**Background**

Club pilots race small quadcopters through gates, flying by the picture from an onboard camera. They crash several times a day, and most machines then need a soldering iron. A specialist maker wants a ready-built FPV racing quadcopter to sell through hobby dealers, who will also stock its crash spares. The maker moulds plastics, machines metal and assembles circuit boards. It can't lay up carbon laminate, and its presses fill no wall under 1 mm.

**Goals**

- Class: 240 mm between diagonally opposite motors, with propellers of 127 mm at most.
- Mass: 380 g without battery.
- Thrust: 9 N from each rotor, at 1,300 W in all, in bursts of up to 10 s.
- A motor damaged in a crash is replaced at the field within 10 minutes, with hand tools and no soldering.
- The pilot's camera can be set anywhere from level to 45° up.
- Settings can be changed over USB with the body closed.

**Constraints**

- Volume: 2,000 a year.
- Works cost: at most 170 euros, for a shop price near 450.
- Battery: the owner's four-cell lithium pack, 14.8 V, up to 210 g, with an XT60 connector and a 20 mm strap.
- It also carries an action camera of up to 90 g.
- It holds a 2.4 GHz receiver of 18 x 12 x 4 mm, whose two aerials must stand at right angles. The 5.8 GHz video antenna has an SMA thread.
- A blow of 100 N, up or down, at any motor must leave nothing bent.
- It flies outdoors in dry weather up to 35 °C, and lands on grass and gravel.

## Design

At the target mass, with the heaviest pack and camera, the aircraft weighs 680 g, or 6.7 N. Four rotors at 9 N lift 36 N, over five times that. A crash load of 100 N at one motor is eleven times its thrust, so crashes size the structure and thrust only sets how far it may flex.

**Room between the discs**

A square layout with a 240 mm diagonal puts each motor 84.9 mm from the centreline, and a 127 mm propeller then reaches to within 21.4 mm of it. Full-size flight boards are 36 mm square. With side clearance and a 2 mm wall, the body's flank lies about 21.6 mm out, so the blades would hit it. I widen the stance to 176 mm and shorten it to 163 mm. The diagonal stays at 240 mm and the discs stop 24.5 mm from the centreline.

Plates on pillars would make the cheapest body, but they leave the boards open to grass and broken blades. I choose a closed tube, 210 mm long. It is 44 mm wide and 42 mm high over the boards, then steps down to a deck 34 mm wide. The step puts the battery 13 mm lower than a level roof would.

A carbon tube would be lighter, but it would have to be bought in, with hand work in each one, and the cost target rules that out. The shell is 30% glass-filled nylon, moulded round a mandrel. Its inside narrows toward the tail, so the mandrel draws out forward. Vents and windows open on four sides. Moulding them would need slides all round, so a router cuts them afterwards.

**What breaks, and how it comes off**

Four separate arms would make smaller spares but need four strong joints. One plate across the body for each pair of motors passes the bending from side to side within itself, and needs two joints in all. Each cross piece goes on from below with four M3 screws and two dowels.

The plates are 3.5 mm 7075-T6 aluminium, routed and pocketed from below. At 9 N a motor rises 9 x 74³ / (3 x 71,000 x 57), about 0.3 mm. Glass-filled nylon of that thickness would move some ten times as far. Made thick enough to match, it would weigh about the same and need a mould for each plate.

Under a downward blow the weakest section runs through the arm screws: 29 mm of the rear plate, less two 3.3 mm holes and a 5.4 mm plug window. With the screw seats cut in, its modulus is about 27 mm³, so 100 N x 79 mm gives some 295 MPa. The alloy yields near 480 MPa. The same blow levers about the belly's far edge and puts some 220 N on each of the two nearer screws. Those end in brass inserts in plastic, which I trust less than the plate. An upward blow bends the plate over the belly's near edge instead. Of the 100 N x 74 mm there, about four fifths reach the weakest section, which gives some 220 MPa.

Two MR30 plugs are bonded into each plate and enter their sockets as it is offered up. The plate seats 0.2 mm before the plugs do, so the connectors don't carry the joint. A nylon cover under each plate hides the motor leads and carries the feet. It has holes through which the arm screws are reached, so it stays on during a swap. One cover mould serves both ends.

**The rotors**

Each motor is an outrunner with a bought 22 x 5 mm stator wound for 2,300 rpm/V, or 4.15 mN m/A. At 22 A it gives 0.09 N m, and at 30 A 0.125 N m. I expect 26,000 rpm under load, hence 0.09 x 2,720 = 245 W at the shaft. An ideal disc of this size needs about 155 W for 9 N, so the propeller may waste a third. Direct drive does the job with no gears.

The shop turns the aluminium base and bell, the steel flux ring and the shaft. Two 3 x 8 x 3 mm bearings sit 10.5 mm apart between centres and hold a 0.2 mm air gap. Thrust passes from a clip on the shaft into the lower bearing, and a hard landing passes from the collar into the upper one. Both push their bearing against a shoulder. The propellers are moulded polycarbonate, which bends where a stiffer plastic would snap. Their blades are at least 1.1 mm thick away from the edges, so that the mould fills.

**Current, pictures and air**

Full throttle draws 4 x 22 = 88 A, which at 14.8 V is 1,300 W. One board with all four speed controllers would be flatter, but one burnt channel would scrap it. I stack four identical cards between a power board and the flight controller, so one layout is built 8,000 times a year. Brass spacers carry the battery current up the corners and save a harness. The XT60 stands in the step, 45° up and aft, so that the pack's plug clears the deck. A clamp keys into its groove; I allow 50 N for pulling the pack off.

Two 12 AWG leads run from the XT60 to the power board. Three 20 AWG wires run from each speed controller to its motor socket, and three more go on under the arm. Signal leads drop behind the stack to the video unit and the receiver. Gills and vents let air past the boards.

The camera hangs on two side screws that squeeze it between cheeks. At six times gravity, 12 g of camera with its weight 10 mm off the pivot asks for 7 N mm. A clamp force of only 50 N gives 2 x 50 x 0.2 x 2.25 = 45 N mm, so friction holds the angle in flight without a ratchet.

**Building it on the bench**

A nylon tray carries the boards, sockets, battery plug, receiver, tail bracket and camera. All of it is assembled in the open and slides into the shell from the front. The pivot screws, nose and battery plate follow, then the finished arms, the antenna and the propellers. The arm screws pass through the shell's floor into the tray, so the same eight screws hold all three together.

The price of this is access. To reach a board, the owner must take off both arms, the nose, the pivot screws and the antenna. Routine settings don't need that: one USB socket faces a window in the shoulder and the other a window in the belly.

**Against the brief**

- **Class:** met, 239.9 mm and 127 mm.
- **Mass:** missed. I estimate 428 g, still to be weighed. The aluminium plates and the 2 mm shell are the main causes. To shed 48 g, the shell, the plates and the tray must all be thinned before release; whether the presses and the 100 N blow allow that much has to be worked out, and the model below is still unthinned.
- **Thrust and power:** to be tested on a stand. 88 A is above the XT60's continuous 60 A, and 22 A above the MR30's 15 A. Both are within their burst ratings, but heating over 10 s must be measured.
- **Field repair:** to be timed. It takes four screws and two propeller nuts, with no soldering. The spare is a whole cross piece with two motors, dearer than one motor.
- **Camera angle:** met, from 3° down to 53° up.
- **USB with the body closed:** to be tested with real cables. A plug of 10.6 x 8.5 mm has only 0.25 mm each side in the belly window.
- **Pack, strap, action camera, receiver and antenna:** each has its place. The strap windows are 22 mm long, the aerials point 45° to either side of aft and so stand at right angles, and the antenna's socket has the SMA thread. The strapped loads are to be tested in flight.
- **100 N blow:** the plate holds by calculation; the inserts, the tray, the shell's floor and the motor's small bearings are to be tested.
- **35 °C, grass and gravel:** to be tested. The vents also admit dust and wet grass, so the boards need a protective lacquer, which isn't specified yet.
- **Cost:** not costed. Parts, tooling and labour must be added up against the 170 euros before release. The moulded shell with routed openings, the shared cover mould, the repeated controller card and the stock connectors serve it.

Three more weak spots. The pack's centre lies about 60 mm behind the middle of the rotors, so without an action camera the rear motors work harder; how much thrust they have left for steering must still be worked out. Seen from above, the front propellers pass the camera's pivot screws by only about 1.6 mm, so those need lower heads unless running at full thrust shows that the blades stay clear. There is no fuse or switch, as is usual on such racers, so pulling the XT60 is the only way to cut the power. A short after a crash could set the pack alight, and a hand at the plug could meet turning propellers, so the manual must tell the pilot to stop the motors with the radio's arming switch and then pull the plug at once, but to keep clear of a pack that already smokes. That doesn't prevent the short: the maker has yet to be asked whether to add a fuse in the battery lead.

design.py (build123d, millimetres) builds the pieces and their assembly, and ends with product, the parts list, where each made piece names the folder of its shop programs. Its other words: bodies: what moves as one, the first standing still; joins: how the copies of a body hold; joints: a tree, each at 0 in the pose drawn; holds_by: the pair that keeps a setting, or hand, or load; stops: copies that meet at the end of a range; cables: drawn only; order: each copy with the way it comes from, and how far; show: about six seconds of the product at work; carries: the load of its use; yearly: how many are made in a year; spec: the ratings, loads, sizes and flows of such a product; drives: what moves each axis; tools: tool points with their payload; balances: it walks, flies, swims or balances. Part 1 of 2:

FILE: design.py
"""FPV racing quadcopter, 240 class. The nose points to -y, +x is the aircraft's left, the origin lies under the middle of the rotors."""
import functools
import math

from build123d import *


# ---- Layout
MOTOR_X, MOTOR_Y = 88, 81.5
FOOT_H, COVER_H, ARM_T = 2, 3, 3.5
ARM_Z = FOOT_H + COVER_H
BELLY_Z = ARM_Z + ARM_T
WALL = 2
FLOOR_Z = BELLY_Z + WALL
M3_CLEAR = 3.3
M2_CLEAR, M2_PILOT = 2.4, 1.8  # for ST2.2 tapping screws
SHUT_OFF = 3  # lean of the edges along which a mould's halves shut on each other

# ---- Shell. A section is half width, shoulder height, roof height, half width of the roof's flat
SEAM_Y, STEP_FRONT_Y, STEP_REAR_Y, TAIL_Y = -107.5, -24, -9, 102.5
DECK_Z = 37.3
OUTSIDE = ((21.9, 47, 50.8, 11), (21.5, 46.8, 50.2, 11), (17.1, 37, DECK_Z, 13), (16.6, 37, DECK_Z, 13))
INSIDE = ((19.9, 45.6, 48.9, 10.6), (19.5, 44.8, 48.1, 10.6), (15.1, 35.45, 35.7, 12), (14.55, 34.4, 34.65, 11.5))  # tapers to free the mandrel
SIDE_DRAFT = 0.6
BILGE_R, SHOULDER_R, RIDGE_R = 3, 2.5, 10
STEP_SHIFT = 0.8
TAIL_KNEE, TAIL_HEEL_Y, TAIL_R = (97.5, 19), 92, 22
SEAM_KNEE_Z, SEAM_HEEL_Y = 24, -99
PIVOT_Y, PIVOT_Z, PIVOT_SEAT_X, PIVOT_SEAT_D = -90, 28.5, 21, 12.6
LENS_GAP, NOTCH_END_Y, NOTCH_CHAMFER = 16.6, -97, 1
WINDOW_R = 1.6
# Slots as (from, to, width): on the flanks in (y, z), on roof and floor in (x, y)
GILL_TOP, GILL_FOOT, GILL_W, GILL_PITCH, GILLS = (-34.6, 26.5), (-30.1, 18), 5.5, 10.3, 4
FLANK_SLOTS = [((-73.3, 23.5), (-70.3, 18), 5), ((-79.3, 31), (-82, 22.5), 3.4), ((-34.5, 35.3), (-31.3, 41), 3.6), ((-42.6, 35.3), (-39.4, 41), 3.6),
               ((-51.1, 34.6), (-50.9, 35), 3.4), ((-59.1, 34.6), (-58.2, 36.2), 3.6), ((-67.2, 34.7), (-64.9, 38.8), 3.6), ((-87.4, 39), (-73.3, 39), 3.2)]
TAIL_SLOT = ((91.2, 22), (93.7, 30.3), 4.5)
FLANK_SLITS = [((-101.3, 37.5), (-91.3, 37.5), 1.5), ((-101, 40.8), (-100.3, 42.3), 2.4), ((-93.9, 40.8), (-93.2, 42.3), 2.4)]
PORT_D, PORT_Y, PORT_Z, PORT_PITCH, PORT_RISE, PORT_PAIRS = 7, -6.3, 23, 9.45, 5, 5
DASH_L, DASH_W, DASH_RISE = 5.5, 1.5, 7.7
USB_Y = -50
USB_WINDOW = (USB_Y - 5.75, USB_Y + 5.75, 38.3, 19)  # takes the 10.6 x 8.5 overmould of a Micro-B plug
SHOULDER_WINDOW = (-89, -65, 44.6, 15)  # y from, y to, sill z, inner x
STRAP_WINDOWS = [(4.5, 26.5, 33, 12.5), (50.5, 72.5, 33, 12.5)]  # sills low enough for 20 x 1.5 webbing to pass straight under the tapered deck
ROOF_SLOTS = [((-6.4, -89), (6.4, -89), 3.2), ((-9, -77), (9, -77), 4.8), ((-6.4, -65.7), (6.4, -65.7), 3.2), ((-4.3, -28.2), (4.3, -28.2), 4.4)]
ROOF_PAIRS = [((4.6, -57.5), (8, -57.5), 5.8), ((3.9, -49.5), (7.7, -47.3), 5.3), ((14.3, -43.8), (14.7, -43.3), 4.2), ((4.2, -39), (12, -33.8), 5.2)]
SADDLE_SLITS = [((3, 1.2), (11, 1.2), 1.5), ((5.5, 1.2), (11, -5), 1.5)]
DECK_SLOTS = [((-5, 12.3), (5, 12.3), 5.5)]
DECK_PAIRS = [((5.3, 23.3), (5.3, 42), 4.6), ((5.1, 58.3), (5.1, 69.3), 5)]
PLUG_WINDOW = (17.2, -21.8, -8, 2.6)  # width, y from, y to, corner radius
TAIL_NOTCH_W, TAIL_NOTCH_Y = 10, 98
BELLY_PAIRS = [((5.5, y - 5), (5.5, y + 5), 5.8) for y in (-18, 22, 42)]
SERVICE_Y, SERVICE_WINDOW = -1, (9, 13)  # under the video unit's USB socket

# ---- Arms, drawn as the rear one. Half outline as (x, y, corner radius)
ARM_EDGE = [(14, 57, 20), (68.5, 67.7, 4), (75, 65, 6), (101.5, 66.5, 7), (106.5, 79, 22), (100, 95.3, 7), (77, 95.8, 7), (69.5, 87.2, 5), (20.5, 83, 6), (14, 86, 6)]
TONGUE = [(13, 31, 6), (19, 37, 6), (19, 58, 1.6)]  # the front arm's skid under the stack
TONGUE_WINDOW = (45, 31, 21, 4)  # y, width, length, corner radius
ARM_CHAMFER = 0.6
# Pockets in the underside: a channel between two rails that thin toward the motor, and a recess under the motor
ARM_CHANNEL, ARM_SKIN = [(18, 66.6, 3), (74, 72.4, 3), (74, 83.6, 3), (18, 74.2, 3)], 0.8
PAD_RECESS, PAD_WEB = [(67, 73.5, 2), (79, 67.4, 5), (100.3, 68.4, 5), (104, 78.7, 1.6), (95.5, 78.7, 2.6), (95.5, 84.3, 2.6), (102.4, 84.3, 1.6), (98.7, 93.4, 5), (78.5, 93.8, 5), (67, 80.5, 2)], 1.8
ARM_SCREW_X, ARM_SCREW_YS, ARM_SEAT_H = 9, (61.5, 80.5), 1
DOWEL_D, DOWEL_L, DOWEL_YS, DOWEL_PROUD, DOWEL_PLAY = 3, 5, (60.5, 82), 1.8, 0.1
MOTOR_CROSS = (16, 19)  # M3 cross of 22xx motors
PILOT_D, PILOT_H, PILOT_PLAY = 10, 1, 0.1  # centres the motor
LEAD_R, LEAD_SLOT_W, LEAD_SLOT_R, SLEEVE_T = 9.3, 5.8, 12.5, 0.3  # slot and pilot hole together pass the motor's plug
COVER_INSET, COVER_WALL, COVER_FLOOR, COVER_CHAMFER = 0.2, 1.2, 1, 0.6
HEAD_WELL_D, HEAD_WELL_H, COVER_BOSS_D = 6.2, 1.7, 8.4
COVER_SCREW_Y, COVER_SCREW_R, COVER_SWELL = 65.5, 10.3, 0.9  # the outer holes are slots, as nylon swells 0.7%
FOOT_X, FOOT_Y, FOOT_D = 58, 76, 9
SUMP_SIZE, SUMP_R, PROP_RIB = (26, 7.4), 2.5, (7, 1, 2)  # room under the plugs' cups; length, thickness and offset of the ribs that back the plugs

# ---- Motor connectors: Amass MR30, three poles at 3.5, keyed by one round end
PLUG_X, PLUG_Y = 6.4, 73.2
PLUG_L, PLUG_W, PLUG_RS, PLUG_PITCH, SHROUD_T = 11.5, 5.2, (1.5, 2.5), 3.5, 0.6
PLUG_H, PLUG_NOSE, SOCKET_H, PIN_D, PIN_L, CUP_D, CUP_L = 4, 6.1, 9, 2, 4.6, 2.2, 3
PLUG_PLAY, PLUG_GAP, PLUG_LEDGE = 0.1, 0.2, 1  # the gap lets the arm seat before its plugs do
PLUG_Z = FLOOR_Z - PLUG_GAP - PLUG_H
PLUG_PORT = (2 * PLUG_X + PLUG_L + 0.6, PLUG_W + 0.6, 2.4)  # in the shell's floor

# ---- Motor 2205, z from its foot
MOTOR_D, MOTOR_H = 27.9, 18
BASE_D, BASE_T, POST_D, POST_TOP, STATOR_SEAT_D = 25, 3.4, 10, 12.5, 11.4
BASE_WINDOW_W, BASE_WINDOW_ARC = 3.6, 22
BEARING_ID, BEARING_OD, BEARING_W, BEARING_SPLIT = 3, 8, 3, 4.7  # MR83ZZ, as two rings
BALL_D, BALL_CIRCLE, RACE_PLAY = 1.2, 5.3, 0.02
BEARING_SEAT_D = BEARING_OD - 0.01
JOURNAL_D = BEARING_ID - 0.01  # slides through both bearings by hand, so that the rotor comes off once its clip is out
BEARING_ZS, POST_BORE = (-PILOT_H, POST_TOP - BEARING_W), 6.5
STATOR_D, STATOR_H, STATOR_Z, TEETH, TOOTH_W, YOKE_D, SHOE_T, SLOT_GAP = 22, 5, 6, 12, 1.6, 12.4, 0.7, 1.2
COIL_RS, COIL_WS, COIL_END = (6.4, 10), (3, 4.6), 1.7
AIR_GAP, POLES, MAGNET_ARC, MAGNET_H = 0.2, 14, 21, 6
RING_ID, RING_Z, RING_TOP = 25.4, 3.7, 12.5  # the wall carries the magnets' flux under 1.7 T
GLUE = 0.02
BELL_LIP, BELL_RIM_H, BELL_SEAT_D, BELL_CONE_TOP = 1, 1, 13, 17
COMB_H, NOTCH_HALF = 1.2, MAGNET_ARC / 2 + 0.25  # teeth on the bell's lip space the magnets
BELL_INSIDE_D, BELL_INSIDE_Z, BELL_HUB_D, BELL_HUB_Z, BELL_BORE = 23.6, 13, 16.6, 14.4, 5.5
BELL_WINDOWS, BELL_WINDOW_R, BELL_WINDOW_W, BELL_WINDOW_ARC = 5, 9.7, 4.6, 24
SHIM_T, SHIM_D, COLLAR_D = 0.3, 4.4, 7.5  # the collar takes the propeller nut's pull
SHAFT_D, SHAFT_TOP, THREAD_L, PRESS = 5, 31.5, 7.5, 0.02
CLIP_D, CLIP_T, CLIP_GROOVE, SHAFT_END = 2.3, 0.6, 0.7, -3.3  # DIN 6799 2.3
END_PLAY = 0.15
CLIP_Z = BEARING_ZS[0] - SHIM_T - END_PLAY - CLIP_T
EDGE = 0.3

# ---- Propeller 5 x 4, three blades. Rows of radius, leading edge (y, z), trailing edge (y, z), thickness, land at the edges
PROP_R, HUB_D, HUB_H, HUB_BORE, HUB_R, BLADES = 63.5, 13, 7, 5.03, 0.5, 3
ROOT_ROWS = [(2.8, 4.5, 4.4, -5, 1.4, 4.9, 1.4), (5.2, 4.7, 4.8, -5.3, 1.1, 4.3, 1.2), (7.6, 5, 5.4, -5.8, 0.85, 3, 1), (10, 5.3, 5.85, -6.1, 0.7, 2.3, 0.85)]  # it flares into the hub
BLADE_ROWS = [(12.5, 5.6, 6.1, -6.4, 0.6, 2.05, 0.8), (19, 6.4, 6.25, -6.8, 0.5, 1.8, 0.7), (26, 7, 6.3, -6.6, 0.55, 1.6, 0.6), (34, 7.1, 6.3, -6.1, 1, 1.4, 0.45),
              (42, 6.3, 6.2, -5.5, 1.9, 1.3, 0.35), (50, 5.2, 6.1, -4.7, 2.9, 1.2, 0.35), (57, 4.2, 6, -3.9, 3.7, 1.1, 0.35), (64, 3, 5.9, -3, 4.4, 1.1, 0.35)]
BLADE_BACK = ((0.36, 1), (0.58, 0.75))  # share of the chord, share of the swell
BLADE_LEAST, BLADE_NOSE, BLADE_TAIL = 1.1, 0.7, 1.1  # the thinnest wall that fills, and the lengths over which nose and tail run out from it
BLADE_BELLY, TIP_L, TIP_W = 0.25, 4, 4.4
NUT_FLANGE_D, NUT_AF, NUT_HS = 11.2, 8, (1, 3.6, 5.2)
# Rotors: x side, y side, hand (1 anticlockwise), angle of a blade, angle of a bell window
ROTORS = {"front left": (1, -1, -1, 93, -60), "front right": (-1, -1, 1, 90.5, -99), "rear right": (-1, 1, -1, 29, 12), "rear left": (1, 1, 1, 32, -26)}

# ---- Nose. Plans as z, then y of the front at each of NOSE_XS
NOSE_XS = (8, 17.4, 23)
NOSE_PLANS = [(2.5, -86, -85.5, -84.5), (6, -103, -100.5, -96), (11.5, -114, -111, -107), (18.5, -119.5, -117.3, -114.6), (31, -118.4, -116.2, -113), (48.3, -113.2, -112.5, -110), (52, -106.3, -106, -105)]
NOSE_PROUD, NOSE_WALL, NOSE_SILL_Z, CHIN_END_Y, CHIN_R = 0.1, 2, 20, -86.5, 7
SPIGOT_L, SPIGOT_WALL, SPIGOT_PLAY, NOSE_ROOM_Y, NOSE_SCREW_Y = 5, 1.3, 0.15, -115.5, -92.5
CHIN_POCKET = (5.5, 16, -97, 4.8)  # x from, x to, front y, floor z at the back
CHIN_SEAT_HALF = 15  # the part of the chin that lies against the belly

# ---- Camera with an M12 lens, from its pivot
CAMERA_TILT, CAMERA_RANGE = 25, (-3, 53)
CAMERA_W, CAMERA_H, CAMERA_L, CAMERA_CHAMFER, TRUNNION_D, TRUNNION_X = 25, 24, 14, 2.5, 6, 14
LENS_D, LENS_NECK_D, LENS_HEAD_L, LENS_REACH, GLASS_D = 14, 12, 5, 23.5, 9.5
WASHER_D, WASHER_T, WASHER_RIM_T, WASHER_DISH_D = 12.2, 0.7, 1.3, 8.6

# ---- Tray and what it carries
TRAY_T, TRAY_FRONT_Y, TRAY_REAR_Y, TRAY_HALVES, TRAY_WAIST = 1.5, -98, 90, (18.3, 13.3), (-25, -17)
TRAY_TOP = FLOOR_Z + TRAY_T
BOSS_TOP, BOSS_D, INSERT_D, INSERT_L, SMALL_BOSS_D, DRAFT = 14.6, 8, 4, 4, 4.8, 0.6
RIB_T, RAIL_H = 1.2, 2.5
TRAY_WINDOWS = [(-49, 22, 20), (0, 10, 17), (26, 10, 26)]  # y, width, length
CHEEK_T, CHEEK_L, CHEEK_TOP, CHEEK_OUT, CHEEK_RIB_Y = 1.6, 10, 33.5, 19.6, 2.7
SADDLE_L, SADDLE_PLAY = 1.3, 0.05  # ribs on the cheeks, in which the camera's trunnions lie
PORTAL_Y, PORTAL_L, PORTAL_HALF, PORTAL_LEG, PORTAL_TOP, PORTAL_BEAM = -16.9, 8.6, 14.5, 1.9, 35.2, 1.8
BRACE_T, BRACE_YS = 1.6, (-25, -11)
XT60_W, XT60_H, XT60_L, XT60_PITCH, XT60_KEY, XT60_CUP_D, XT60_CUP = 15.6, 8.2, 16, 7.2, 2.5, 4.2, 3.8  # XT60 plug
XT60_Y, XT60_Z, XT60_RISE, XT60_PLAY = -21.2, 31.5, 45, 0.1  # middle of its back; it points up and aft, over the battery plate
BED_T, BED_LIP, CUP_SLEEVE_T, CUP_SLEEVE_L = 1.6, 1.3, 0.35, 6.5
CLAMP_T, CLAMP_ROOF, CLAMP_TOP, CLAMP_YS, CLAMP_EAR_T, CLAMP_EAR, CLAMP_SCREW = 1.2, 1.5, 41, (-24.8, -19), 1.6, (-22, -14.6), (11.6, -17.2)
KEY_AT, KEY_L, KEY_H = 2.5, 2, 0.5
STACK_Y, STACK_W, STACK_HOLES, STACK_Z, BOARD_T, POWER_T, SPACER_H, SPACER_AF = -50, 36, 30.5, 14.8, 1, 1.6, 4, 5  # 30.5 mm flight stack
BOARD_HOLE, STUD_L, SPACER_THREAD, POST_SEAT_Z = 3.2, 3.4, 3, 12.8
POWER_TAB, BATTERY_PAD_X, BATTERY_PAD_Y, BATTERY_HOLE = (17, 6.4), 4.2, 20.7, 3.6
CAP_D, CAP_L, CAP_X, CAP_Y, CAP_NOTCH = 6.3, 11, 14.6, 3.6, (7, 12.4)
RISER_AT, RISER_SIZE = (13.6, -8.4), (3, 5.4)
PHASE_PITCH, PHASE_Y, PHASE_HOLE = 7.5, -15.8, 2
INSULATOR_T, INSULATOR_NOTCH = 0.2, 7.5
VIDEO_Y, VIDEO_Z, VIDEO_SIZE, VIDEO_HOLES = 16, 16.6, (25, 56), (19, 50)
CAN_Y, CAN_W, CAN_H, CAN_T, CAN_NOTCH = 13.4, 16.5, 3.6, 0.2, (2, 0.8)
COAX_AT, VIDEO_SOCKET_X = (4.2, 25), 2
RECEIVER_Y, RECEIVER_SIZE = 51, (18, 12, 4)
TAIL_WALL_Y, TAIL_Z, TAIL_T, TAIL_HALF, TAIL_TOP, TAIL_FOOT_Y, TAIL_FOOT_T, TAIL_GUSSET_T, TAIL_SCREW = 88, 15.5, 2.2, 7.2, 34, 78, 2.1, 1.8, (2.8, 81)
WING_AT, WING_L, WING_TOP = (9.6, 91), 9, 23.5
AERIAL_TUBE_D, AERIAL_HOLE, AERIAL_L, AERIAL_SPREAD, AERIAL_ZS, AERIAL_BACK = 2, 2.1, 31, 45, (20.4, 18), 4
LEVELS = [STACK_Z + POWER_T + SPACER_H + k * (SPACER_H + BOARD_T) for k in range(5)]  # undersides of four speed controllers and the flight controller

# ---- Battery deck
PLATE_T, PLATE_W, PLATE_FRONT_Y = 1.5, 24.8, 6.5
PAD_W, PAD_L, PAD_T, PAD_R, PAD_YS = 28.6, 20, 3, 0.5, (38.7, 84.5)

# ---- Antenna, from the tail wall
SMA_Z, SMA_D, SMA_AF, SMA_L, SMA_NUT_T, SMA_PITCH = 28.5, 6.35, 8, 16, 1.6, 0.706  # SMA, 1/4-36, long enough for fingers to reach the antenna's nut behind the flanks
ANTENNA_Y, COUPLING_L, BOOT_D, BOOT_L, STEM_D, STEM_BEND_R, STEM_RISE, STEM_L = 99, 8, 7.4, 6, 3.8, 26, 36, 23
CAP_H, LOBE_R, LOBE_TIP_R, LOBE_WAIST_R, LOBE_TURN, NECK_D, NECK_L = 15, 12.6, 2.9, 8, 45, 7.5, 3.5
CAP_EDGE_R, CAP_SEAM = 2.2, 0.3

ON_Z = (Align.CENTER, Align.CENTER, Align.MIN)
UNDER_Z = (Align.CENTER, Align.CENTER, Align.MAX)


def level(z):
    return Plane.XY.offset(z)


def station(y):
    """A plane across the body, with sketch axes x and z. Its normal points forward."""
    return Plane.XZ.offset(-y)


def polar(r, angle):
    return r * math.cos(math.radians(angle)), r * math.sin(math.radians(angle))


def slope(angle):
    return math.tan(math.radians(angle))


def both_sides(slots):
    return [((s * a[0], a[1]), (s * b[0], b[1]), w) for a, b, w in slots for s in (1, -1)]


def slotted(slots, plane=Plane.XY):
    with BuildSketch(plane) as sketch:
        for a, b, w in slots:
            SlotCenterPoint(((a[0] + b[0]) / 2, (a[1] + b[1]) / 2), b, w)
    return sketch.sketch


def outline(corners, plane=Plane.XY):
    """Corners as (u, v, radius), anticlockwise."""
    with BuildSketch(plane) as sketch:
        Polygon(*[c[:2] for c in corners], align=None)
        for u, v, r in corners:
            if r:
                fillet(sketch.vertices().sort_by_distance((u, v, 0))[0], r)
    return sketch.sketch


def mirrored(corners):
    return [(-u, v, r) for u, v, r in reversed(corners)]


def symmetric(half, plane=Plane.XY):
    """An outline from its right half."""
    return outline(half + mirrored(half), plane)


def drafted(width, length, at, z, height, angle=DRAFT, ends=None):
    """A block that stands on z and narrows upward, or with a negative height hangs from it and narrows downward. Its front and back may lean by an angle of their own."""
    with BuildPart() as block:
        for rise in (0, height):
            with BuildSketch(level(z + rise)), Locations(at):
                Rectangle(width - 2 * abs(rise) * slope(angle), length - 2 * abs(rise) * slope(ends or angle))
        loft(ruled=True)
    return block.part


def turned(points):
    """A profile of (radius, z) to revolve about z."""
    with BuildSketch(Plane.XZ) as sketch:
        Polygon(*points, align=None)
    return sketch.sketch


def arc_windows(count, radius, width, arc):
    with BuildSketch() as sketch:
        for k in range(count):
            with BuildLine(mode=Mode.PRIVATE):
                spine = CenterArc((0, 0), radius, 360 * k / count - arc / 2, arc)
            SlotArc(spine, width)
    return sketch.sketch


# ================================================================ Shell
def tube_section(y, sizes, inset=0, floor=BELLY_Z, bilge=BILGE_R):
    half, shoulder, roof, flat = sizes
    return symmetric([(half, floor, bilge), (half - (shoulder - floor) * slope(SIDE_DRAFT), shoulder, max(SHOULDER_R - inset, 0.8)), (flat, roof, RIDGE_R - inset)], station(y))


def between(a, b, t):
    return tuple(u + (v - u) * t for u, v in zip(a, b))


def grown(sizes, by):
    return sizes[0] + by, sizes[1] + 0.7 * by, sizes[2] + by, sizes[3]


@functools.cache
def tube(inner, past=0):
    """The shell's outer body, or the room in it: tall in front, an S-shaped step, low behind. It runs on by past at both ends."""
    rows, shift = (INSIDE, STEP_SHIFT) if inner else (OUTSIDE, 0)
    form = dict(inset=WALL, floor=FLOOR_Z, bilge=BILGE_R - WALL) if inner else {}
    front, rear = STEP_FRONT_Y - shift, STEP_REAR_Y - shift
    with BuildPart() as body:
        loft([tube_section(SEAM_Y - past, between(rows[0], rows[1], -past / (front - SEAM_Y)), **form), tube_section(front, rows[1], **form)], ruled=True)
        loft([tube_section(front + (rear - front) * k / 6, between(rows[1], rows[2], 0.97 * (1 - math.cos(k * math.pi / 6)) / 2 + 0.03 * k / 6), **form) for k in range(7)])
        loft([tube_section(rear, rows[2], **form), tube_section(TAIL_Y + past, between(rows[2], rows[3], 1 + past / (TAIL_Y - rear)), **form)], ruled=True)
    return body.part


def behind_tail(reach=10):
    """Side view of what lies behind the raked tail."""
    rake = (TAIL_Y - TAIL_KNEE[0]) / (DECK_Z - TAIL_KNEE[1])
    with BuildSketch(Plane.YZ) as sketch:
        with BuildLine():
            RadiusArc((TAIL_HEEL_Y, BELLY_Z), TAIL_KNEE, -TAIL_R)
            Polyline(TAIL_KNEE, (TAIL_Y + rake * 2, DECK_Z + 2), (TAIL_Y + reach, DECK_Z + 2), (TAIL_Y + reach, BELLY_Z - 2), (TAIL_HEEL_Y - 2, BELLY_Z - 2), (TAIL_HEEL_Y, BELLY_Z))
        make_face()
    return sketch.sketch


def behind_seam(reach, fall=DRAFT):
    """Side view of what lies behind the seam between nose and shell, which is raked at its foot and falls a little along the chin."""
    with BuildSketch(Plane.YZ) as sketch:
        Polygon((SEAM_Y, 60), (SEAM_Y, SEAM_KNEE_Z), (SEAM_HEEL_Y, BELLY_Z), (reach, BELLY_Z - (reach - SEAM_HEEL_Y) * slope(fall)), (reach, 60), align=None)
    return sketch.sketch


def ahead_of_seam(reach=10):
    drop = 2 * (SEAM_HEEL_Y - SEAM_Y) / (SEAM_KNEE_Z - BELLY_Z)
    with BuildSketch(Plane.YZ) as sketch:
        Polygon((SEAM_Y, 60), (SEAM_Y - reach, 60), (SEAM_Y - reach, BELLY_Z - 2), (SEAM_HEEL_Y + drop, BELLY_Z - 2), (SEAM_Y, SEAM_KNEE_Z), align=None)
    return sketch.sketch


@functools.cache
def shell_blank():
    with BuildPart() as blank:
        add(tube(False, 0.5))
        add(tube(True, 1), mode=Mode.SUBTRACT)
        extrude([ahead_of_seam().face(), behind_tail().face()], 30, both=True, mode=Mode.SUBTRACT)
    return blank.part


GILL_SLOTS = [((GILL_TOP[0] - k * GILL_PITCH, GILL_TOP[1]), (GILL_FOOT[0] - k * GILL_PITCH, GILL_FOOT[1]), GILL_W) for k in range(GILLS)]
PORT_COLUMNS = [PORT_Y + 2 * k * PORT_PITCH for k in range(PORT_PAIRS)]
PORTS = [at for y in PORT_COLUMNS for at in ((y, PORT_Z), (y + PORT_PITCH, PORT_Z + PORT_RISE), (y + PORT_PITCH, PORT_Z - PORT_RISE))]
DASHES = [((y - (DASH_L - DASH_W) / 2, PORT_Z + s * DASH_RISE), (y + (DASH_L - DASH_W) / 2, PORT_Z + s * DASH_RISE), DASH_W) for y in PORT_COLUMNS for s in (1, -1)]
ARM_SCREWS = [(s * ARM_SCREW_X, y) for y in ARM_SCREW_YS for s in (1, -1)]
BELLY_SCREWS = [(x, end * y) for end in (-1, 1) for x, y in ARM_SCREWS] + [(0, NOSE_SCREW_Y)]
SOCKETS = [(side * PLUG_X, end * PLUG_Y) for side, end, *_ in ROTORS.values()]
PLUG_PORTS = [(0, end * PLUG_Y) for end in (-1, 1)]
DOWELS = [(0, end * y) for end in (-1, 1) for y in DOWEL_YS]
LEAD_IN = 0.5
LENS_NOTCH = ((0, SEAM_Y - 4), (0, NOTCH_END_Y - LENS_GAP / 2), LENS_GAP)
FLANK_IN, ROOF_IN, DECK_IN = (18, 14), 45, 34  # where the cuts end inside the tube


def flank_openings():
    """What the router takes out of the left flank."""
    with BuildPart() as cut:
        # gills, vents and the camera's pivot
        with BuildSketch(Plane.YZ.offset(FLANK_IN[0])):
            add(slotted(GILL_SLOTS + FLANK_SLOTS + FLANK_SLITS))
            with Locations((PIVOT_Y, PIVOT_Z)):
                Circle(M3_CLEAR / 2)
        extrude(amount=7)
        with BuildSketch(Plane.YZ.offset(PIVOT_SEAT_X)), Locations((PIVOT_Y, PIVOT_Z)):
            Circle(PIVOT_SEAT_D / 2)
        extrude(amount=2)
        # ports, dashes and the tail slot along the rear bay
        with BuildSketch(Plane.YZ.offset(FLANK_IN[1])):
            add(slotted(DASHES + [TAIL_SLOT]))
            with Locations(*PORTS):
                Circle(PORT_D / 2)
        extrude(amount=6)
        # windows in the shoulders, for straps and the USB plug
        for y0, y1, sill, x in [SHOULDER_WINDOW, USB_WINDOW, *STRAP_WINDOWS]:
            with BuildSketch(Plane.YZ.offset(x)), Locations(((y0 + y1) / 2, sill + 6)):
                RectangleRounded(y1 - y0, 12, WINDOW_R)
            extrude(amount=8)
    return cut.part


def upright_openings():
    """What the router takes out of roof, deck and floor."""
    with BuildPart() as cut:
        # roof: vents, and the chamfered notch that the lens rises into
        extrude(slotted(ROOF_SLOTS + both_sides(ROOF_PAIRS) + [LENS_NOTCH], level(ROOF_IN)), 8)
        loft([slotted([(*LENS_NOTCH[:2], LENS_GAP + 2 * k)], level(OUTSIDE[0][2] - NOTCH_CHAMFER + k)) for k in (-0.2, 2)], ruled=True)
        # deck: slits, slots, the battery plug's window and the antenna's notch
        with BuildSketch(level(DECK_IN)):
            add(slotted(DECK_SLOTS + both_sides(DECK_PAIRS + SADDLE_SLITS)))
            with Locations((0, (PLUG_WINDOW[1] + PLUG_WINDOW[2]) / 2)):
                RectangleRounded(PLUG_WINDOW[0], PLUG_WINDOW[2] - PLUG_WINDOW[1], PLUG_WINDOW[3])
            with Locations((0, TAIL_NOTCH_Y + 5)):
                RectangleRounded(TAIL_NOTCH_W, 10, WINDOW_R)
        extrude(amount=20)
        # floor: holes for screws and dowels, plug windows and vents
        with BuildSketch(level(FLOOR_Z + 0.5)):
            with Locations(*BELLY_SCREWS):
                Circle(M3_CLEAR / 2)
            with Locations(*DOWELS):
                Circle((DOWEL_D + DOWEL_PLAY) / 2)
            with Locations(*PLUG_PORTS):
                RectangleRounded(*PLUG_PORT)
            with Locations((0, SERVICE_Y)):
                RectangleRounded(*SERVICE_WINDOW, WINDOW_R)
            add(slotted(both_sides(BELLY_PAIRS)))
        extrude(amount=-4)
        for at in PLUG_PORTS:  # lead-in for the plugs
            for grow in (0, 2 * LEAD_IN):
                with BuildSketch(level(BELLY_Z + LEAD_IN - grow)), Locations(at):
                    RectangleRounded(PLUG_PORT[0] + 2 * grow, PLUG_PORT[1] + 2 * grow, PLUG_PORT[2] + grow)
            loft(ruled=True)
    return cut.part


def make_shell():
    flank = flank_openings()
    with BuildPart() as shell:
        add(shell_blank())
        add([flank, flank.mirror(Plane.YZ)], mode=Mode.SUBTRACT)
        add(upright_openings(), mode=Mode.SUBTRACT)
    return shell.part


def nose_wedge(inset=0):
    """The prow, lofted through its plans."""
    with BuildPart() as wedge:
        loft([symmetric([(x, y + inset * (2.2 if z < 15 else 1), 0) for x, y in zip(NOSE_XS, ys)] + [(NOSE_XS[-1], -70, 0)], level(z)) for z, *ys in NOSE_PLANS], ruled=True)
    return wedge.part


def lens_opening(y, grow):
    """The U that the lens looks through."""
    width = LENS_GAP + 2 * grow
    return slotted([((0, NOSE_SILL_Z + LENS_GAP / 2), (0, 70), width)], station(y))


def nose_room():
    with BuildPart() as room:
        loft([tube_section(y, grown(INSIDE[0], -SPIGOT_PLAY - SPIGOT_WALL - lean), inset=WALL + 1, floor=BELLY_Z + 0.1 + lean, bilge=1) for y, lean in ((NOSE_ROOM_Y, 0.3), (SEAM_HEEL_Y + 1, 0))], ruled=True)
        add(nose_wedge(NOSE_WALL), mode=Mode.INTERSECT)
        loft([lens_opening(-121, NOSE_WALL), lens_opening(SEAM_Y, NOSE_WALL - 0.4)], ruled=True, mode=Mode.SUBTRACT)
    return room.part


def make_nose():
    with BuildPart() as nose:
        # the shell's section, carried forward and down, cut to the prow
        loft([tube_section(y, grown(OUTSIDE[0], NOSE_PROUD + (y - SEAM_Y) * slope(DRAFT)), floor=FOOT_H - (y - SEAM_Y) * slope(DRAFT), bilge=CHIN_R) for y in (-121, CHIN_END_Y)], ruled=True)
        add(nose_wedge(), mode=Mode.INTERSECT)
        extrude(behind_seam(CHIN_END_Y + 1), 30, both=True, mode=Mode.SUBTRACT)
        # under the shell's bilges the chin's edges fall faster, for the mould's shut-off
        for side in (1, -1):
            extrude(behind_seam(CHIN_END_Y + 1, SHUT_OFF).moved(Pos(side * CHIN_SEAT_HALF, 0)), 30, dir=(side, 0, 0), mode=Mode.SUBTRACT)
        # spigot
        loft([tube_section(SEAM_Y + run, grown(INSIDE[0], -SPIGOT_PLAY - lead), inset=WALL, floor=FLOOR_Z + SPIGOT_PLAY + lead, bilge=1) for run, lead in ((0, 0), (SPIGOT_L, 0.3))], ruled=True)
        add(nose_room(), mode=Mode.SUBTRACT)
        # lens opening
        loft([lens_opening(-121, 0.25), lens_opening(SEAM_Y, 0)], ruled=True, mode=Mode.SUBTRACT)
        with BuildSketch(level(40)):
            Polygon((-LENS_GAP / 2, SEAM_Y), (LENS_GAP / 2, SEAM_Y), (LENS_GAP / 2 + 1, SEAM_Y + 8), (-LENS_GAP / 2 - 1, SEAM_Y + 8), align=None)
        extrude(amount=15, mode=Mode.SUBTRACT)
        # pockets in the chin and the seat of its screw
        x0, x1, y, z = CHIN_POCKET
        for side in (1, -1):
            with BuildSketch(station(y)), Locations((side * (x0 + x1) / 2, BELLY_Z + 2)):
                Rectangle(x1 - x0 - 0.6, 5)
            with BuildSketch(station(CHIN_END_Y)), Locations((side * (x0 + x1) / 2, z + 4)):
                Rectangle(x1 - x0, 8)
            loft(ruled=True, mode=Mode.SUBTRACT)
        with Locations((0, NOSE_SCREW_Y, ARM_Z)):
            Cylinder(HEAD_WELL_D / 2, ARM_T, align=ON_Z)
            Cylinder(HEAD_WELL_D / 2, 4, align=UNDER_Z, mode=Mode.SUBTRACT)
            Cylinder(M3_CLEAR / 2, ARM_T, align=ON_Z, mode=Mode.SUBTRACT)
    return nose.part


def battery_plate_outline():
    edge, ear = PLATE_W / 2, PAD_W / 2
    (a, b), (c, d) = [(y - PAD_L / 2, y + PAD_L / 2) for y in PAD_YS]
    return symmetric([(edge, PLATE_FRONT_Y, 1), (edge, a, 1.1), (ear, a, PAD_R), (ear, b, PAD_R), (edge, b, 1.1), (edge, c, 1.1), (ear, c, PAD_R), (ear, d, PAD_R)])


def make_battery_plate():
    with BuildPart() as plate:
        extrude(battery_plate_outline(), PLATE_T)
        extrude(slotted(DECK_SLOTS + both_sides(DECK_PAIRS)), PLATE_T, mode=Mode.SUBTRACT)
    return plate.part


def make_battery_pad():
    with BuildPart() as pad:
        with BuildSketch():
            RectangleRounded(PAD_W, PAD_L, PAD_R)
        extrude(amount=PAD_T)
    return pad.part


# ================================================================ Arms
MOTOR_HOLES = [polar(MOTOR_CROSS[k % 2] / 2, 45 + 90 * k) for k in range(4)]
PAD_SCREWS = [(side * (MOTOR_X + x), MOTOR_Y + y) for side in (1, -1) for x, y in MOTOR_HOLES]
LEAD_SLOTS = [(side * (MOTOR_X - LEAD_SLOT_R / 2), MOTOR_Y) for side in (1, -1)]
COVER_SCREWS = [(0, COVER_SCREW_Y)] + [(side * (MOTOR_X + COVER_SCREW_R), MOTOR_Y) for side in (1, -1)]


def arm_outline(tongue=False):
    return symmetric(TONGUE + ARM_EDGE[1:] if tongue else ARM_EDGE)


def plug_section(grow=0, at=(0, 0), z=0):
    """Outline of an MR30 housing, its round end away from the aircraft's middle."""
    x, y, (square, key) = PLUG_L / 2 + grow, PLUG_W / 2 + grow, (r + grow for r in PLUG_RS)
    left, right = (square, key) if at[0] >= 0 else (key, square)
    return outline([(at[0] + u, at[1] + v, r) for u, v, r in ((-x, -y, left), (x, -y, right), (x, y, right), (-x, y, left))], level(z))


def arm(tongue):
    with BuildPart() as plate:
        extrude(arm_outline(tongue), ARM_T)
        chamfer(plate.edges().filter_by(Plane.XY), ARM_CHAMFER)
        # pockets, and the seats of the screws that hold the arm
        for corners, left in ((ARM_CHANNEL, ARM_SKIN), (PAD_RECESS, PAD_WEB)):
            for side in (corners, mirrored(corners)):
                extrude(outline(side), ARM_T - left, mode=Mode.SUBTRACT)
        with Locations(*ARM_SCREWS):
            Cylinder(HEAD_WELL_D / 2, ARM_SEAT_H, align=ON_Z, mode=Mode.SUBTRACT)
        # holes and windows
        with BuildSketch():
            with Locations(*ARM_SCREWS, *PAD_SCREWS):
                Circle(M3_CLEAR / 2)
            with Locations(*COVER_SCREWS):
                Circle(3 / 2)
            with Locations(*[(0, y) for y in DOWEL_YS]):
                Circle((DOWEL_D - PRESS) / 2)
            with Locations((MOTOR_X, MOTOR_Y), (-MOTOR_X, MOTOR_Y)):
                Circle(PILOT_D / 2)
            with Locations(*LEAD_SLOTS):
                RectangleRounded(LEAD_SLOT_R, LEAD_SLOT_W, WINDOW_R)
            for side in (1, -1):
                add(plug_section(PLUG_PLAY, (side * PLUG_X, PLUG_Y)))
            if tongue:
                with Locations((0, TONGUE_WINDOW[0])):
                    RectangleRounded(*TONGUE_WINDOW[1:])
        extrude(amount=ARM_T, mode=Mode.SUBTRACT)
    return plate.part


def make_front_arm():
    return arm(True)


def make_rear_arm():
    return arm(False)


def cover_trough():
    """The trough's floor, with bosses left round the cover's screws."""
    middle, *outer = COVER_SCREWS
    with BuildSketch(level(COVER_FLOOR)) as trough:
        add(arm_outline())
        offset(amount=-COVER_INSET - COVER_WALL)
        with Locations(middle):
            Circle(COVER_BOSS_D / 2, mode=Mode.SUBTRACT)
        add(slotted([((x - math.copysign(COVER_SWELL, x), y), (x + math.copysign(8, x), y), COVER_BOSS_D) for x, y in outer]), mode=Mode.SUBTRACT)
    return trough.sketch


def make_arm_cover():
    """A shallow trough under the arm: it hides the motor leads, backs the plugs and carries the feet. It has three screws of its own, and lies in no loaded joint."""
    middle, *outer = COVER_SCREWS
    with BuildPart() as cover:
        with BuildSketch():
            add(arm_outline())
            offset(amount=-COVER_INSET)
        extrude(amount=COVER_H)
        chamfer(cover.edges().group_by(Axis.Z)[0], COVER_CHAMFER)
        extrude(cover_trough(), COVER_H, mode=Mode.SUBTRACT)
        # hollow feet, and a sump under the plugs that is the middle skid
        with Locations((FOOT_X, FOOT_Y, -FOOT_H), (-FOOT_X, FOOT_Y, -FOOT_H)):
            Cone(FOOT_D / 2 - 1, FOOT_D / 2, FOOT_H, align=ON_Z)
            with Locations((0, 0, COVER_WALL)):
                Cone(FOOT_D / 2 - 1.6, FOOT_D / 2 - 0.7, FOOT_H + COVER_FLOOR - COVER_WALL, align=ON_Z, mode=Mode.SUBTRACT)
        with BuildSketch(), Locations((0, PLUG_Y)):
            RectangleRounded(*SUMP_SIZE, SUMP_R)
        extrude(amount=-FOOT_H)
        with BuildSketch(level(COVER_FLOOR)), Locations((0, PLUG_Y)):
            RectangleRounded(*(size - 2 * COVER_FLOOR for size in SUMP_SIZE), SUMP_R - COVER_FLOOR)
        extrude(amount=-FOOT_H, mode=Mode.SUBTRACT)
        # ribs that enter the arm's windows and take the push on the plugs
        length, thick, behind = PROP_RIB
        for side in (1, -1):
            add(drafted(length, thick + 0.1, (side * PLUG_X, PLUG_Y + behind), COVER_FLOOR - FOOT_H, PLUG_Z - COVER_FLOOR))
            with Locations((side * PLUG_X, PLUG_Y + behind, COVER_FLOOR)):
                Box(length + 0.2, thick + 1, FOOT_H, align=(Align.CENTER, Align.CENTER, Align.MAX))
        # seats of its own screws, and holes that pass the arm's
        for d, depth in ((HEAD_WELL_D, HEAD_WELL_H), (M3_CLEAR, COVER_H)):
            with BuildSketch():
                with Locations(middle):
                    Circle(d / 2)
                with Locations(*outer):
                    SlotCenterToCenter(2 * COVER_SWELL, d)
            extrude(amount=depth, mode=Mode.SUBTRACT)
        with Locations(*ARM_SCREWS):
            Cylinder(HEAD_WELL_D / 2, COVER_FLOOR, align=ON_Z, mode=Mode.SUBTRACT)
    return cover.part


def make_motor_plug():
    """MR30-FB: body, a nose with three sleeves in it, and solder cups."""
    with BuildPart() as plug:
        extrude(plug_section(), PLUG_H)
        extrude(plug_section(-SHROUD_T), PLUG_H + PLUG_NOSE)
        chamfer(plug.edges().group_by(Axis.Z)[-1], EDGE)
        with GridLocations(PLUG_PITCH, 0, 3, 1):
            Cylinder(CUP_D / 2, CUP_L, align=UNDER_Z)
            with Locations((0, 0, PLUG_H + PLUG_NOSE)):
                Cylinder(PIN_D / 2, PIN_L + 0.5, align=UNDER_Z, mode=Mode.SUBTRACT)
    return plug.part


def make_motor_socket():
    """MR30-M: a shroud with three pins in it, and solder cups."""
    with BuildPart() as socket:
        extrude(plug_section(), SOCKET_H)
        extrude(plug_section(0.05 - SHROUD_T), PLUG_NOSE, mode=Mode.SUBTRACT)
        with GridLocations(PLUG_PITCH, 0, 3, 1):
            with Locations((0, 0, PLUG_NOSE)):
                Cylinder(PIN_D / 2, PIN_L, align=UNDER_Z)
            with Locations((0, 0, SOCKET_H)):
                Cylinder(CUP_D / 2, CUP_L, align=ON_Z)
    return socket.part


# ================================================================ Motor and propeller
def make_motor_base():
    seat, post, bore, pilot = BEARING_SEAT_D / 2, POST_D / 2 - GLUE, POST_BORE / 2, (PILOT_D - PILOT_PLAY) / 2
    with BuildPart() as base:
        revolve(turned([(seat + EDGE, -PILOT_H), (pilot - EDGE, -PILOT_H), (pilot, EDGE - PILOT_H), (pilot, 0),
                        (BASE_D / 2 - EDGE, 0), (BASE_D / 2, EDGE), (BASE_D / 2, BASE_T - 1), (BASE_D / 2 - 1, BASE_T), (STATOR_SEAT_D / 2, BASE_T),
                        (STATOR_SEAT_D / 2, STATOR_Z), (post, STATOR_Z), (post, POST_TOP - EDGE), (post - EDGE, POST_TOP), (seat + EDGE, POST_TOP), (seat, POST_TOP - EDGE),
                        (seat, BEARING_ZS[1]), (bore, BEARING_ZS[1]), (bore, BEARING_ZS[0] + BEARING_W), (seat, BEARING_ZS[0] + BEARING_W), (seat, EDGE - PILOT_H)]), Axis.Z)
        extrude(arc_windows(4, LEAD_R, BASE_WINDOW_W, BASE_WINDOW_ARC), BASE_T, mode=Mode.SUBTRACT)
        with Locations(*MOTOR_HOLES):
            Cylinder(3 / 2, BASE_T, align=ON_Z, mode=Mode.SUBTRACT)
    return base.part


def make_lead_sleeve():
    """It lines the window that the three leads pass."""
    with BuildPart() as sleeve:
        extrude(arc_windows(1, LEAD_R, BASE_WINDOW_W - 2 * GLUE, BASE_WINDOW_ARC), BASE_T)
        extrude(arc_windows(1, LEAD_R, BASE_WINDOW_W - 2 * SLEEVE_T, BASE_WINDOW_ARC), BASE_T, mode=Mode.SUBTRACT)
    return sleeve.part


def ring(inner_d, outer_d, height):
    with BuildPart() as part:
        with BuildSketch():
            Circle(outer_d / 2)
            Circle(inner_d / 2, mode=Mode.SUBTRACT)
        extrude(amount=height)
    return part.part


def make_bearing_outer_ring():
    with BuildPart() as outer:
        add(ring(BEARING_SPLIT, BEARING_OD, BEARING_W))
        with Locations((0, 0, BEARING_W / 2)):
            Torus(BALL_CIRCLE / 2, BALL_D / 2 + RACE_PLAY, mode=Mode.SUBTRACT)
    return outer.part


def make_bearing_inner_ring():
    with BuildPart() as inner:
        add(ring(BEARING_ID, BEARING_SPLIT - 0.1, BEARING_W))
        with Locations((0, 0, BEARING_W / 2)):
            Torus(BALL_CIRCLE / 2, BALL_D / 2)
    return inner.part


def make_shim():
    return ring(BEARING_ID + 0.1, SHIM_D, SHIM_T)


def make_stator_core():
    with BuildPart() as core:
        with BuildSketch():
            Circle(STATOR_D / 2)
            Circle(STATOR_D / 2 - SHOE_T, mode=Mode.SUBTRACT)
            with PolarLocations(STATOR_D / 2, TEETH, 180 / TEETH):
                Rectangle(3, SLOT_GAP, mode=Mode.SUBTRACT)
            with PolarLocations(POST_D / 2, TEETH):
                Rectangle((STATOR_D - POST_D - SHOE_T) / 2, TOOTH_W, align=(Align.MIN, Align.CENTER))
            Circle(YOKE_D / 2)
            Circle(POST_D / 2, mode=Mode.SUBTRACT)
        extrude(amount=STATOR_H)
    return core.part


def make_stator_winding():
    """Twelve coils, and the ring of jumper wires that links them under the core."""
    with BuildPart() as coil:
        for r, w in zip(COIL_RS, COIL_WS):
            with BuildSketch(Plane.YZ.offset(r)), Locations((0, STATOR_H / 2)):
                RectangleRounded(w, STATOR_H + 2 * COIL_END, 1.2)
        loft(ruled=True)
        Box(STATOR_D, TOOTH_W, STATOR_H, align=ON_Z, mode=Mode.SUBTRACT)
    with BuildPart() as winding:
        with PolarLocations(0, TEETH):
            add(coil.part)
        with BuildSketch(level(-1.1)):
            Circle(COIL_RS[0] + 0.8)
            Circle(COIL_RS[0] - 0.3, mode=Mode.SUBTRACT)
        extrude(amount=0.8)
    return winding.part


def make_magnet():
    inner, outer = STATOR_D / 2 + AIR_GAP, RING_ID / 2 - GLUE
    with BuildPart() as magnet:
        revolve(turned([(inner, 0), (outer, 0), (outer, MAGNET_H), (inner, MAGNET_H)]), Axis.Z, MAGNET_ARC)
    return magnet.part


def make_flux_ring():
    with BuildPart() as part:
        revolve(turned([(RING_ID / 2, RING_Z), (MOTOR_D / 2 - EDGE, RING_Z), (MOTOR_D / 2, RING_Z + EDGE), (MOTOR_D / 2, RING_TOP),
                        (RING_ID / 2 + EDGE, RING_TOP), (RING_ID / 2, RING_TOP - EDGE)]), Axis.Z)
    return part.part


def make_bell():
    rim, lip, inside, seat, bore = MOTOR_D / 2, RING_ID / 2 - GLUE, BELL_INSIDE_D / 2, BELL_SEAT_D / 2, BELL_BORE / 2
    comb_z = RING_TOP - BELL_LIP - COMB_H
    with BuildPart() as bell:
        revolve(turned([(inside, comb_z), (lip, comb_z), (lip, RING_TOP), (rim, RING_TOP), (rim, RING_TOP + BELL_RIM_H), (seat, BELL_CONE_TOP),
                        (seat, MOTOR_H), (bore, MOTOR_H), (bore, BELL_HUB_Z + EDGE), (bore + EDGE, BELL_HUB_Z), (BELL_HUB_D / 2, BELL_HUB_Z), (inside, BELL_INSIDE_Z)]), Axis.Z)
        extrude(arc_windows(BELL_WINDOWS, BELL_WINDOW_R, BELL_WINDOW_W, BELL_WINDOW_ARC), MOTOR_H, mode=Mode.SUBTRACT)
        # a notch in the lip for each magnet
        with BuildSketch(level(comb_z)), PolarLocations(0, POLES):
            Polygon(polar(seat, -NOTCH_HALF), polar(rim, -NOTCH_HALF), polar(rim, NOTCH_HALF), polar(seat, NOTCH_HALF), align=None)
        extrude(amount=COMB_H, mode=Mode.SUBTRACT)
    return bell.part


def make_motor_shaft():
    journal, seat, stud, collar_z, groove_top = JOURNAL_D / 2, (BELL_BORE + PRESS) / 2, SHAFT_D / 2, POST_TOP + SHIM_T, CLIP_Z + CLIP_GROOVE
    with BuildPart() as shaft:
        revolve(turned([(0, SHAFT_END), (journal - EDGE, SHAFT_END), (journal, SHAFT_END + EDGE), (journal, CLIP_Z), (CLIP_D / 2, CLIP_Z), (CLIP_D / 2, groove_top), (journal, groove_top),
                        (journal, collar_z), (COLLAR_D / 2, collar_z), (COLLAR_D / 2, BELL_HUB_Z), (seat, BELL_HUB_Z), (seat, MOTOR_H - 0.8), (stud, MOTOR_H - EDGE),
                        (stud, SHAFT_TOP - 0.6), (stud - 0.6, SHAFT_TOP), (0, SHAFT_TOP)]), Axis.Z)
    return shaft.part


def make_e_clip():
    with BuildPart() as clip:
        with BuildSketch():
            Circle(3)
            Circle(CLIP_D / 2, mode=Mode.SUBTRACT)
            Rectangle(3, 0.9 * CLIP_D, align=(Align.MIN, Align.CENTER), mode=Mode.SUBTRACT)
        extrude(amount=CLIP_T)
    return clip.part


def blade_section(row, hand):
    """An aerofoil with a round nose, a nearly flat belly and a trailing edge that tapers to a thin land."""
    r, lead_y, lead_z, trail_y, trail_z, thick, land = row
    lead, trail, up = Vector(hand * lead_y, lead_z), Vector(hand * trail_y, trail_z), Vector(0, 1)
    chord, least = trail - lead, max(BLADE_LEAST, 0.65 * thick)
    stations = ((BLADE_NOSE * least / chord.length, 0), *BLADE_BACK, (1 - BLADE_TAIL * least / chord.length, 0))
    with BuildSketch(Plane.YZ.offset(r)) as sketch:
        with BuildLine():
            for way, share in ((up, 1 - BLADE_BELLY), (-up, BLADE_BELLY)):
                face = Spline([lead + chord * s + way * (land / 2 + (least - land + (thick - least) * h) * share) for s, h in stations])
                TangentArc(face @ 0, lead + way * land / 2, tangent=-(face % 0))
                TangentArc(face @ 1, trail + way * land / 2, tangent=face % 1)
            for edge in (lead, trail):
                Line(edge - up * land / 2, edge + up * land / 2)
        make_face()
    return sketch.sketch

@functools.cache
def blade(hand, rounded=True):
    with BuildPart() as part:
        for rows in (ROOT_ROWS + BLADE_ROWS[:1], BLADE_ROWS):
            loft([blade_section(row, hand) for row in rows])
        if rounded:
            with BuildSketch(level(-2)):
                Rectangle(PROP_R - TIP_L, 30, align=(Align.MIN, Align.CENTER))
                with Locations((PROP_R - TIP_L, 0)):
                    Ellipse(TIP_L, TIP_W)
            extrude(amount=HUB_H + 4, mode=Mode.INTERSECT)
    return part.part


def propeller(hand):
    with BuildPart() as prop:
        Cone(HUB_D / 2, HUB_D / 2 - HUB_H * slope(DRAFT), HUB_H, align=ON_Z)
        fillet(prop.edges().group_by(Axis.Z)[-1], HUB_R)
        with PolarLocations(0, BLADES):
            add(blade(hand))
        Cylinder(HUB_BORE / 2, HUB_H, align=ON_Z, mode=Mode.SUBTRACT)
    return prop.part


def make_propeller_ccw():
    return propeller(1)


def make_propeller_cw():
    return propeller(-1)


def make_propeller_nut():
    flange, hexagon, top = NUT_HS
    with BuildPart() as nut:
        revolve(turned([(0, 0), (NUT_FLANGE_D / 2, 0), (NUT_FLANGE_D / 2, flange / 2), (NUT_AF / 2, flange + 0.3), (NUT_AF / 2 - 0.2, top - 0.7), (NUT_AF / 2 - 0.9, top), (0, top)]), Axis.Z)
        with BuildSketch():
            RegularPolygon(NUT_AF / 2, 6, major_radius=False)
        extrude(amount=hexagon)
        Cylinder(SHAFT_D / 2, top, align=ON_Z, mode=Mode.SUBTRACT)
    return nut.part


# ================================================================ Tray and its fittings
POSTS = [(sx * STACK_HOLES / 2, sy * STACK_HOLES / 2) for sx, sy in ((1, 1), (-1, -1), (1, -1), (-1, 1))]
MINUS_POSTS, PLUS_POSTS = POSTS[:2], POSTS[2:]
VIDEO_SCREWS = [(sx * VIDEO_HOLES[0] / 2, sy * VIDEO_HOLES[1] / 2) for sx in (1, -1) for sy in (1, -1)]
TAIL_SCREWS = [(side * TAIL_SCREW[0], TAIL_SCREW[1]) for side in (1, -1)]
CLAMP_SCREWS = [(side * CLAMP_SCREW[0], CLAMP_SCREW[1]) for side in (1, -1)]
BED_W = XT60_W + 2 * XT60_PLAY


def by_plug(along, above=0):
    """y and z of a point that lies so far along the battery plug from its back, and so far above its axis."""
    (ay, az), (ny, nz) = polar(along, XT60_RISE), polar(above, XT60_RISE + 90)
    return XT60_Y + ay + ny, XT60_Z + az + nz


def across_plug(corners, half=20):
    """A prism across the aircraft, from corners as (along, above)."""
    with BuildPart() as prism:
        extrude(outline([(*by_plug(*corner), 0) for corner in corners], Plane.YZ), half, both=True)
    return prism.part


def portal_block():
    return drafted(2 * PORTAL_HALF, PORTAL_L, (0, PORTAL_Y), TRAY_TOP, PORTAL_TOP - TRAY_TOP, ends=SHUT_OFF)


def portal_gate():
    """The opening under the battery plug, which the rear motor wires pass. The plug's bed and the clamp's bosses hang into it."""
    leg, back, under = PORTAL_HALF - PORTAL_LEG, -BED_T, -XT60_H / 2 - BED_T
    with BuildPart() as bed:
        add(across_plug([(back, under), (20, under), (20, 20), (back, 20)]))
        add(drafted(BED_W + 2 * BED_T, 20, (0, PORTAL_Y), PORTAL_TOP, -12), mode=Mode.INTERSECT)
    with BuildPart() as gate:
        extrude(symmetric([(leg, TRAY_TOP, 0), (leg - 0.25, PORTAL_TOP - PORTAL_BEAM, 0)], station(PORTAL_Y)), PORTAL_L / 2 + 0.5, both=True)
        add(bed.part, mode=Mode.SUBTRACT)
        with Locations(*[(x, y, PORTAL_TOP) for x, y in CLAMP_SCREWS]):
            Cone(SMALL_BOSS_D / 2, SMALL_BOSS_D / 2 + 0.1, 7, align=UNDER_Z, mode=Mode.SUBTRACT)
    return gate.part


def plug_bed():
    """The V that the battery plug lies in. Its low front lip takes the push, under the sleeved cups."""
    under, lip = -XT60_H / 2, BED_LIP - XT60_H / 2
    with BuildPart() as room:
        add(across_plug([(0, under), (20, under), (20, 20), (-8, 20), (-8, lip), (0, lip)]))
        add(drafted(BED_W + 0.2, 20, (0, PORTAL_Y), PORTAL_TOP + 1, -9), mode=Mode.INTERSECT)
    return room.part


def post_wells(posts, z):
    """Room for the heads of the screws in the stack's posts."""
    return slotted([((x, STACK_Y + y), (x * 1.5, STACK_Y + y), HEAD_WELL_D) for x, y in posts], level(z))


def socket_pockets():
    """Each motor socket is bonded in from below, against a ledge that takes the push."""
    with BuildPart() as pockets:
        for at in SOCKETS:
            loft([plug_section(PLUG_PLAY + 0.05, at, FLOOR_Z), plug_section(PLUG_PLAY - 0.05, at, FLOOR_Z + SOCKET_H)], ruled=True)
            extrude(plug_section(-SHROUD_T, at, FLOOR_Z + SOCKET_H), PLUG_LEDGE)
    return pockets.part


def make_tray():
    wide, narrow = TRAY_HALVES
    braced = PORTAL_HALF - PORTAL_LEG + BRACE_T
    with BuildPart() as tray:
        extrude(symmetric([(wide, TRAY_FRONT_Y, 2), (wide, TRAY_WAIST[0] + 3, 3), (PORTAL_HALF, TRAY_WAIST[1], 3), (PORTAL_HALF, BRACE_YS[1] + 0.5, 0), (narrow, BRACE_YS[1] + 2, 0),
                           (narrow, TRAY_REAR_Y, 2)], level(FLOOR_Z)), TRAY_T)
        with BuildSketch(level(FLOOR_Z)):
            for y, w, l in TRAY_WINDOWS:
                with Locations((0, y)):
                    RectangleRounded(w, l, 3)
        extrude(amount=TRAY_T, mode=Mode.SUBTRACT)
        # rails
        with BuildSketch(level(TRAY_TOP)):
            with Locations((0, RECEIVER_Y)), GridLocations(2 * narrow - RIB_T, 0, 2, 1):
                Rectangle(RIB_T, RECEIVER_SIZE[1])
            with Locations((0, VIDEO_Y)), GridLocations(VIDEO_HOLES[0], 0, 2, 1):
                Rectangle(RIB_T, VIDEO_HOLES[1])
            with Locations((0, STACK_Y)), GridLocations(STACK_HOLES, 0, 2, 1):
                Rectangle(RIB_T, STACK_HOLES)
        extrude(amount=RAIL_H)
        # bosses for the inserts and the video unit; boss, spine and rest of the tail piece
        with BuildSketch(level(TRAY_TOP)):
            with Locations(*BELLY_SCREWS):
                Circle(BOSS_D / 2)
        extrude(amount=BOSS_TOP - TRAY_TOP, taper=1)
        with BuildSketch(level(TRAY_TOP)), Locations((0, VIDEO_Y)), Locations(*VIDEO_SCREWS):
            Circle(SMALL_BOSS_D / 2)
        extrude(amount=VIDEO_Z - TRAY_TOP, taper=1)
        extrude(slotted([(*TAIL_SCREWS, SMALL_BOSS_D + 0.4)], level(TRAY_TOP)), TAIL_Z - TRAY_TOP, taper=1)
        add(drafted(BRACE_T, TAIL_WALL_Y - TAIL_SCREW[1], (0, (TAIL_WALL_Y + TAIL_SCREW[1]) / 2), TRAY_TOP, TAIL_Z - TRAY_TOP, 1))
        add(drafted(2 * TAIL_HALF, BRACE_T, (0, TAIL_WALL_Y), TRAY_TOP, TAIL_Z - TRAY_TOP, 1))
        # collars for the motor sockets
        with BuildSketch(level(TRAY_TOP)), Locations(*PLUG_PORTS):
            RectangleRounded(2 * narrow, PLUG_W + 2 * (PLUG_PLAY + RIB_T), PLUG_RS[1] + RIB_T)
        extrude(amount=SOCKET_H + PLUG_LEDGE - TRAY_T, taper=DRAFT)
        # a seat under each corner of the stack: the negative posts are screwed down, and draw the positive ones onto theirs
        with BuildSketch(level(TRAY_TOP)):
            for x, y in POSTS:
                with Locations((math.copysign(wide - 3.8, x), STACK_Y + y)):
                    Rectangle(7.6, HEAD_WELL_D + 2 * RIB_T)
        extrude(amount=STACK_Z - TRAY_TOP, taper=1)
        extrude(post_wells(MINUS_POSTS, FLOOR_Z), POST_SEAT_Z - FLOOR_Z, mode=Mode.SUBTRACT)
        extrude(post_wells(PLUS_POSTS, TRAY_TOP), STACK_Z - TRAY_TOP, mode=Mode.SUBTRACT)
        # cheeks that grip the camera, ribbed out to the shell, with a saddle of three ribs for each trunnion
        foot, trunnion = TRUNNION_X - (PIVOT_Z - TRAY_TOP) * slope(DRAFT), TRUNNION_D / 2
        for side in (1, -1):
            with BuildSketch(level(TRAY_TOP)):
                with Locations((side * (foot + CHEEK_T / 2), PIVOT_Y)):
                    Rectangle(CHEEK_T, CHEEK_L)
                with Locations((side * (foot + CHEEK_OUT) / 2, PIVOT_Y)), GridLocations(0, 2 * CHEEK_RIB_Y, 1, 2):
                    Rectangle(CHEEK_OUT - foot, CHEEK_T)
            extrude(amount=CHEEK_TOP - TRAY_TOP, taper=DRAFT)
            beside = trunnion + SADDLE_PLAY + RIB_T / 2
            for y, top in ((-beside, PIVOT_Z + trunnion), (0, PIVOT_Z - trunnion), (beside, PIVOT_Z + trunnion)):
                add(drafted(SADDLE_L + 0.6, RIB_T + TRUNNION_X - foot, (side * (TRUNNION_X - SADDLE_L / 2 + 0.3), PIVOT_Y + y), TRAY_TOP, top - TRAY_TOP))
        with BuildSketch(Plane.YZ), Locations((PIVOT_Y, PIVOT_Z)):
            Circle(M3_CLEAR / 2)
            Polygon((-M3_CLEAR / 2, 0), (M3_CLEAR / 2, 0), (M3_CLEAR / 2 + 0.1, 6), (-M3_CLEAR / 2 - 0.1, 6), align=None)
        extrude(amount=wide, both=True, mode=Mode.SUBTRACT)
        # portal that carries the battery plug, and braces that reach under the deck, so that the shell takes a pull on it
        add(portal_block())
        for side in (1, -1):
            add(drafted(BRACE_T, BRACE_YS[1] - BRACE_YS[0], (side * (braced - BRACE_T / 2 + 0.1), sum(BRACE_YS) / 2), TRAY_TOP, PORTAL_TOP - TRAY_TOP))
        add(portal_gate(), mode=Mode.SUBTRACT)
        add(plug_bed(), mode=Mode.SUBTRACT)
        with Locations((0, PORTAL_Y, FLOOR_Z)):
            Box(2 * (PORTAL_HALF - PORTAL_LEG), PORTAL_L, TRAY_T, align=ON_Z, mode=Mode.SUBTRACT)
        with Locations(*[(x, y, PORTAL_TOP) for x, y in CLAMP_SCREWS]):
            Cylinder(M2_PILOT / 2, 5.8, align=UNDER_Z, mode=Mode.SUBTRACT)
        # holes
        with BuildSketch(level(FLOOR_Z)):
            with Locations(*BELLY_SCREWS):
                Circle(INSERT_D / 2)
            with Locations(*TAIL_SCREWS, *[(x, VIDEO_Y + y) for x, y in VIDEO_SCREWS]):
                Circle(M2_PILOT / 2)
            with Locations((0, STACK_Y)), Locations(*MINUS_POSTS):
                Circle(M3_CLEAR / 2)
        extrude(amount=VIDEO_Z - FLOOR_Z, mode=Mode.SUBTRACT)
        add(socket_pockets(), mode=Mode.SUBTRACT)
    return tray.part
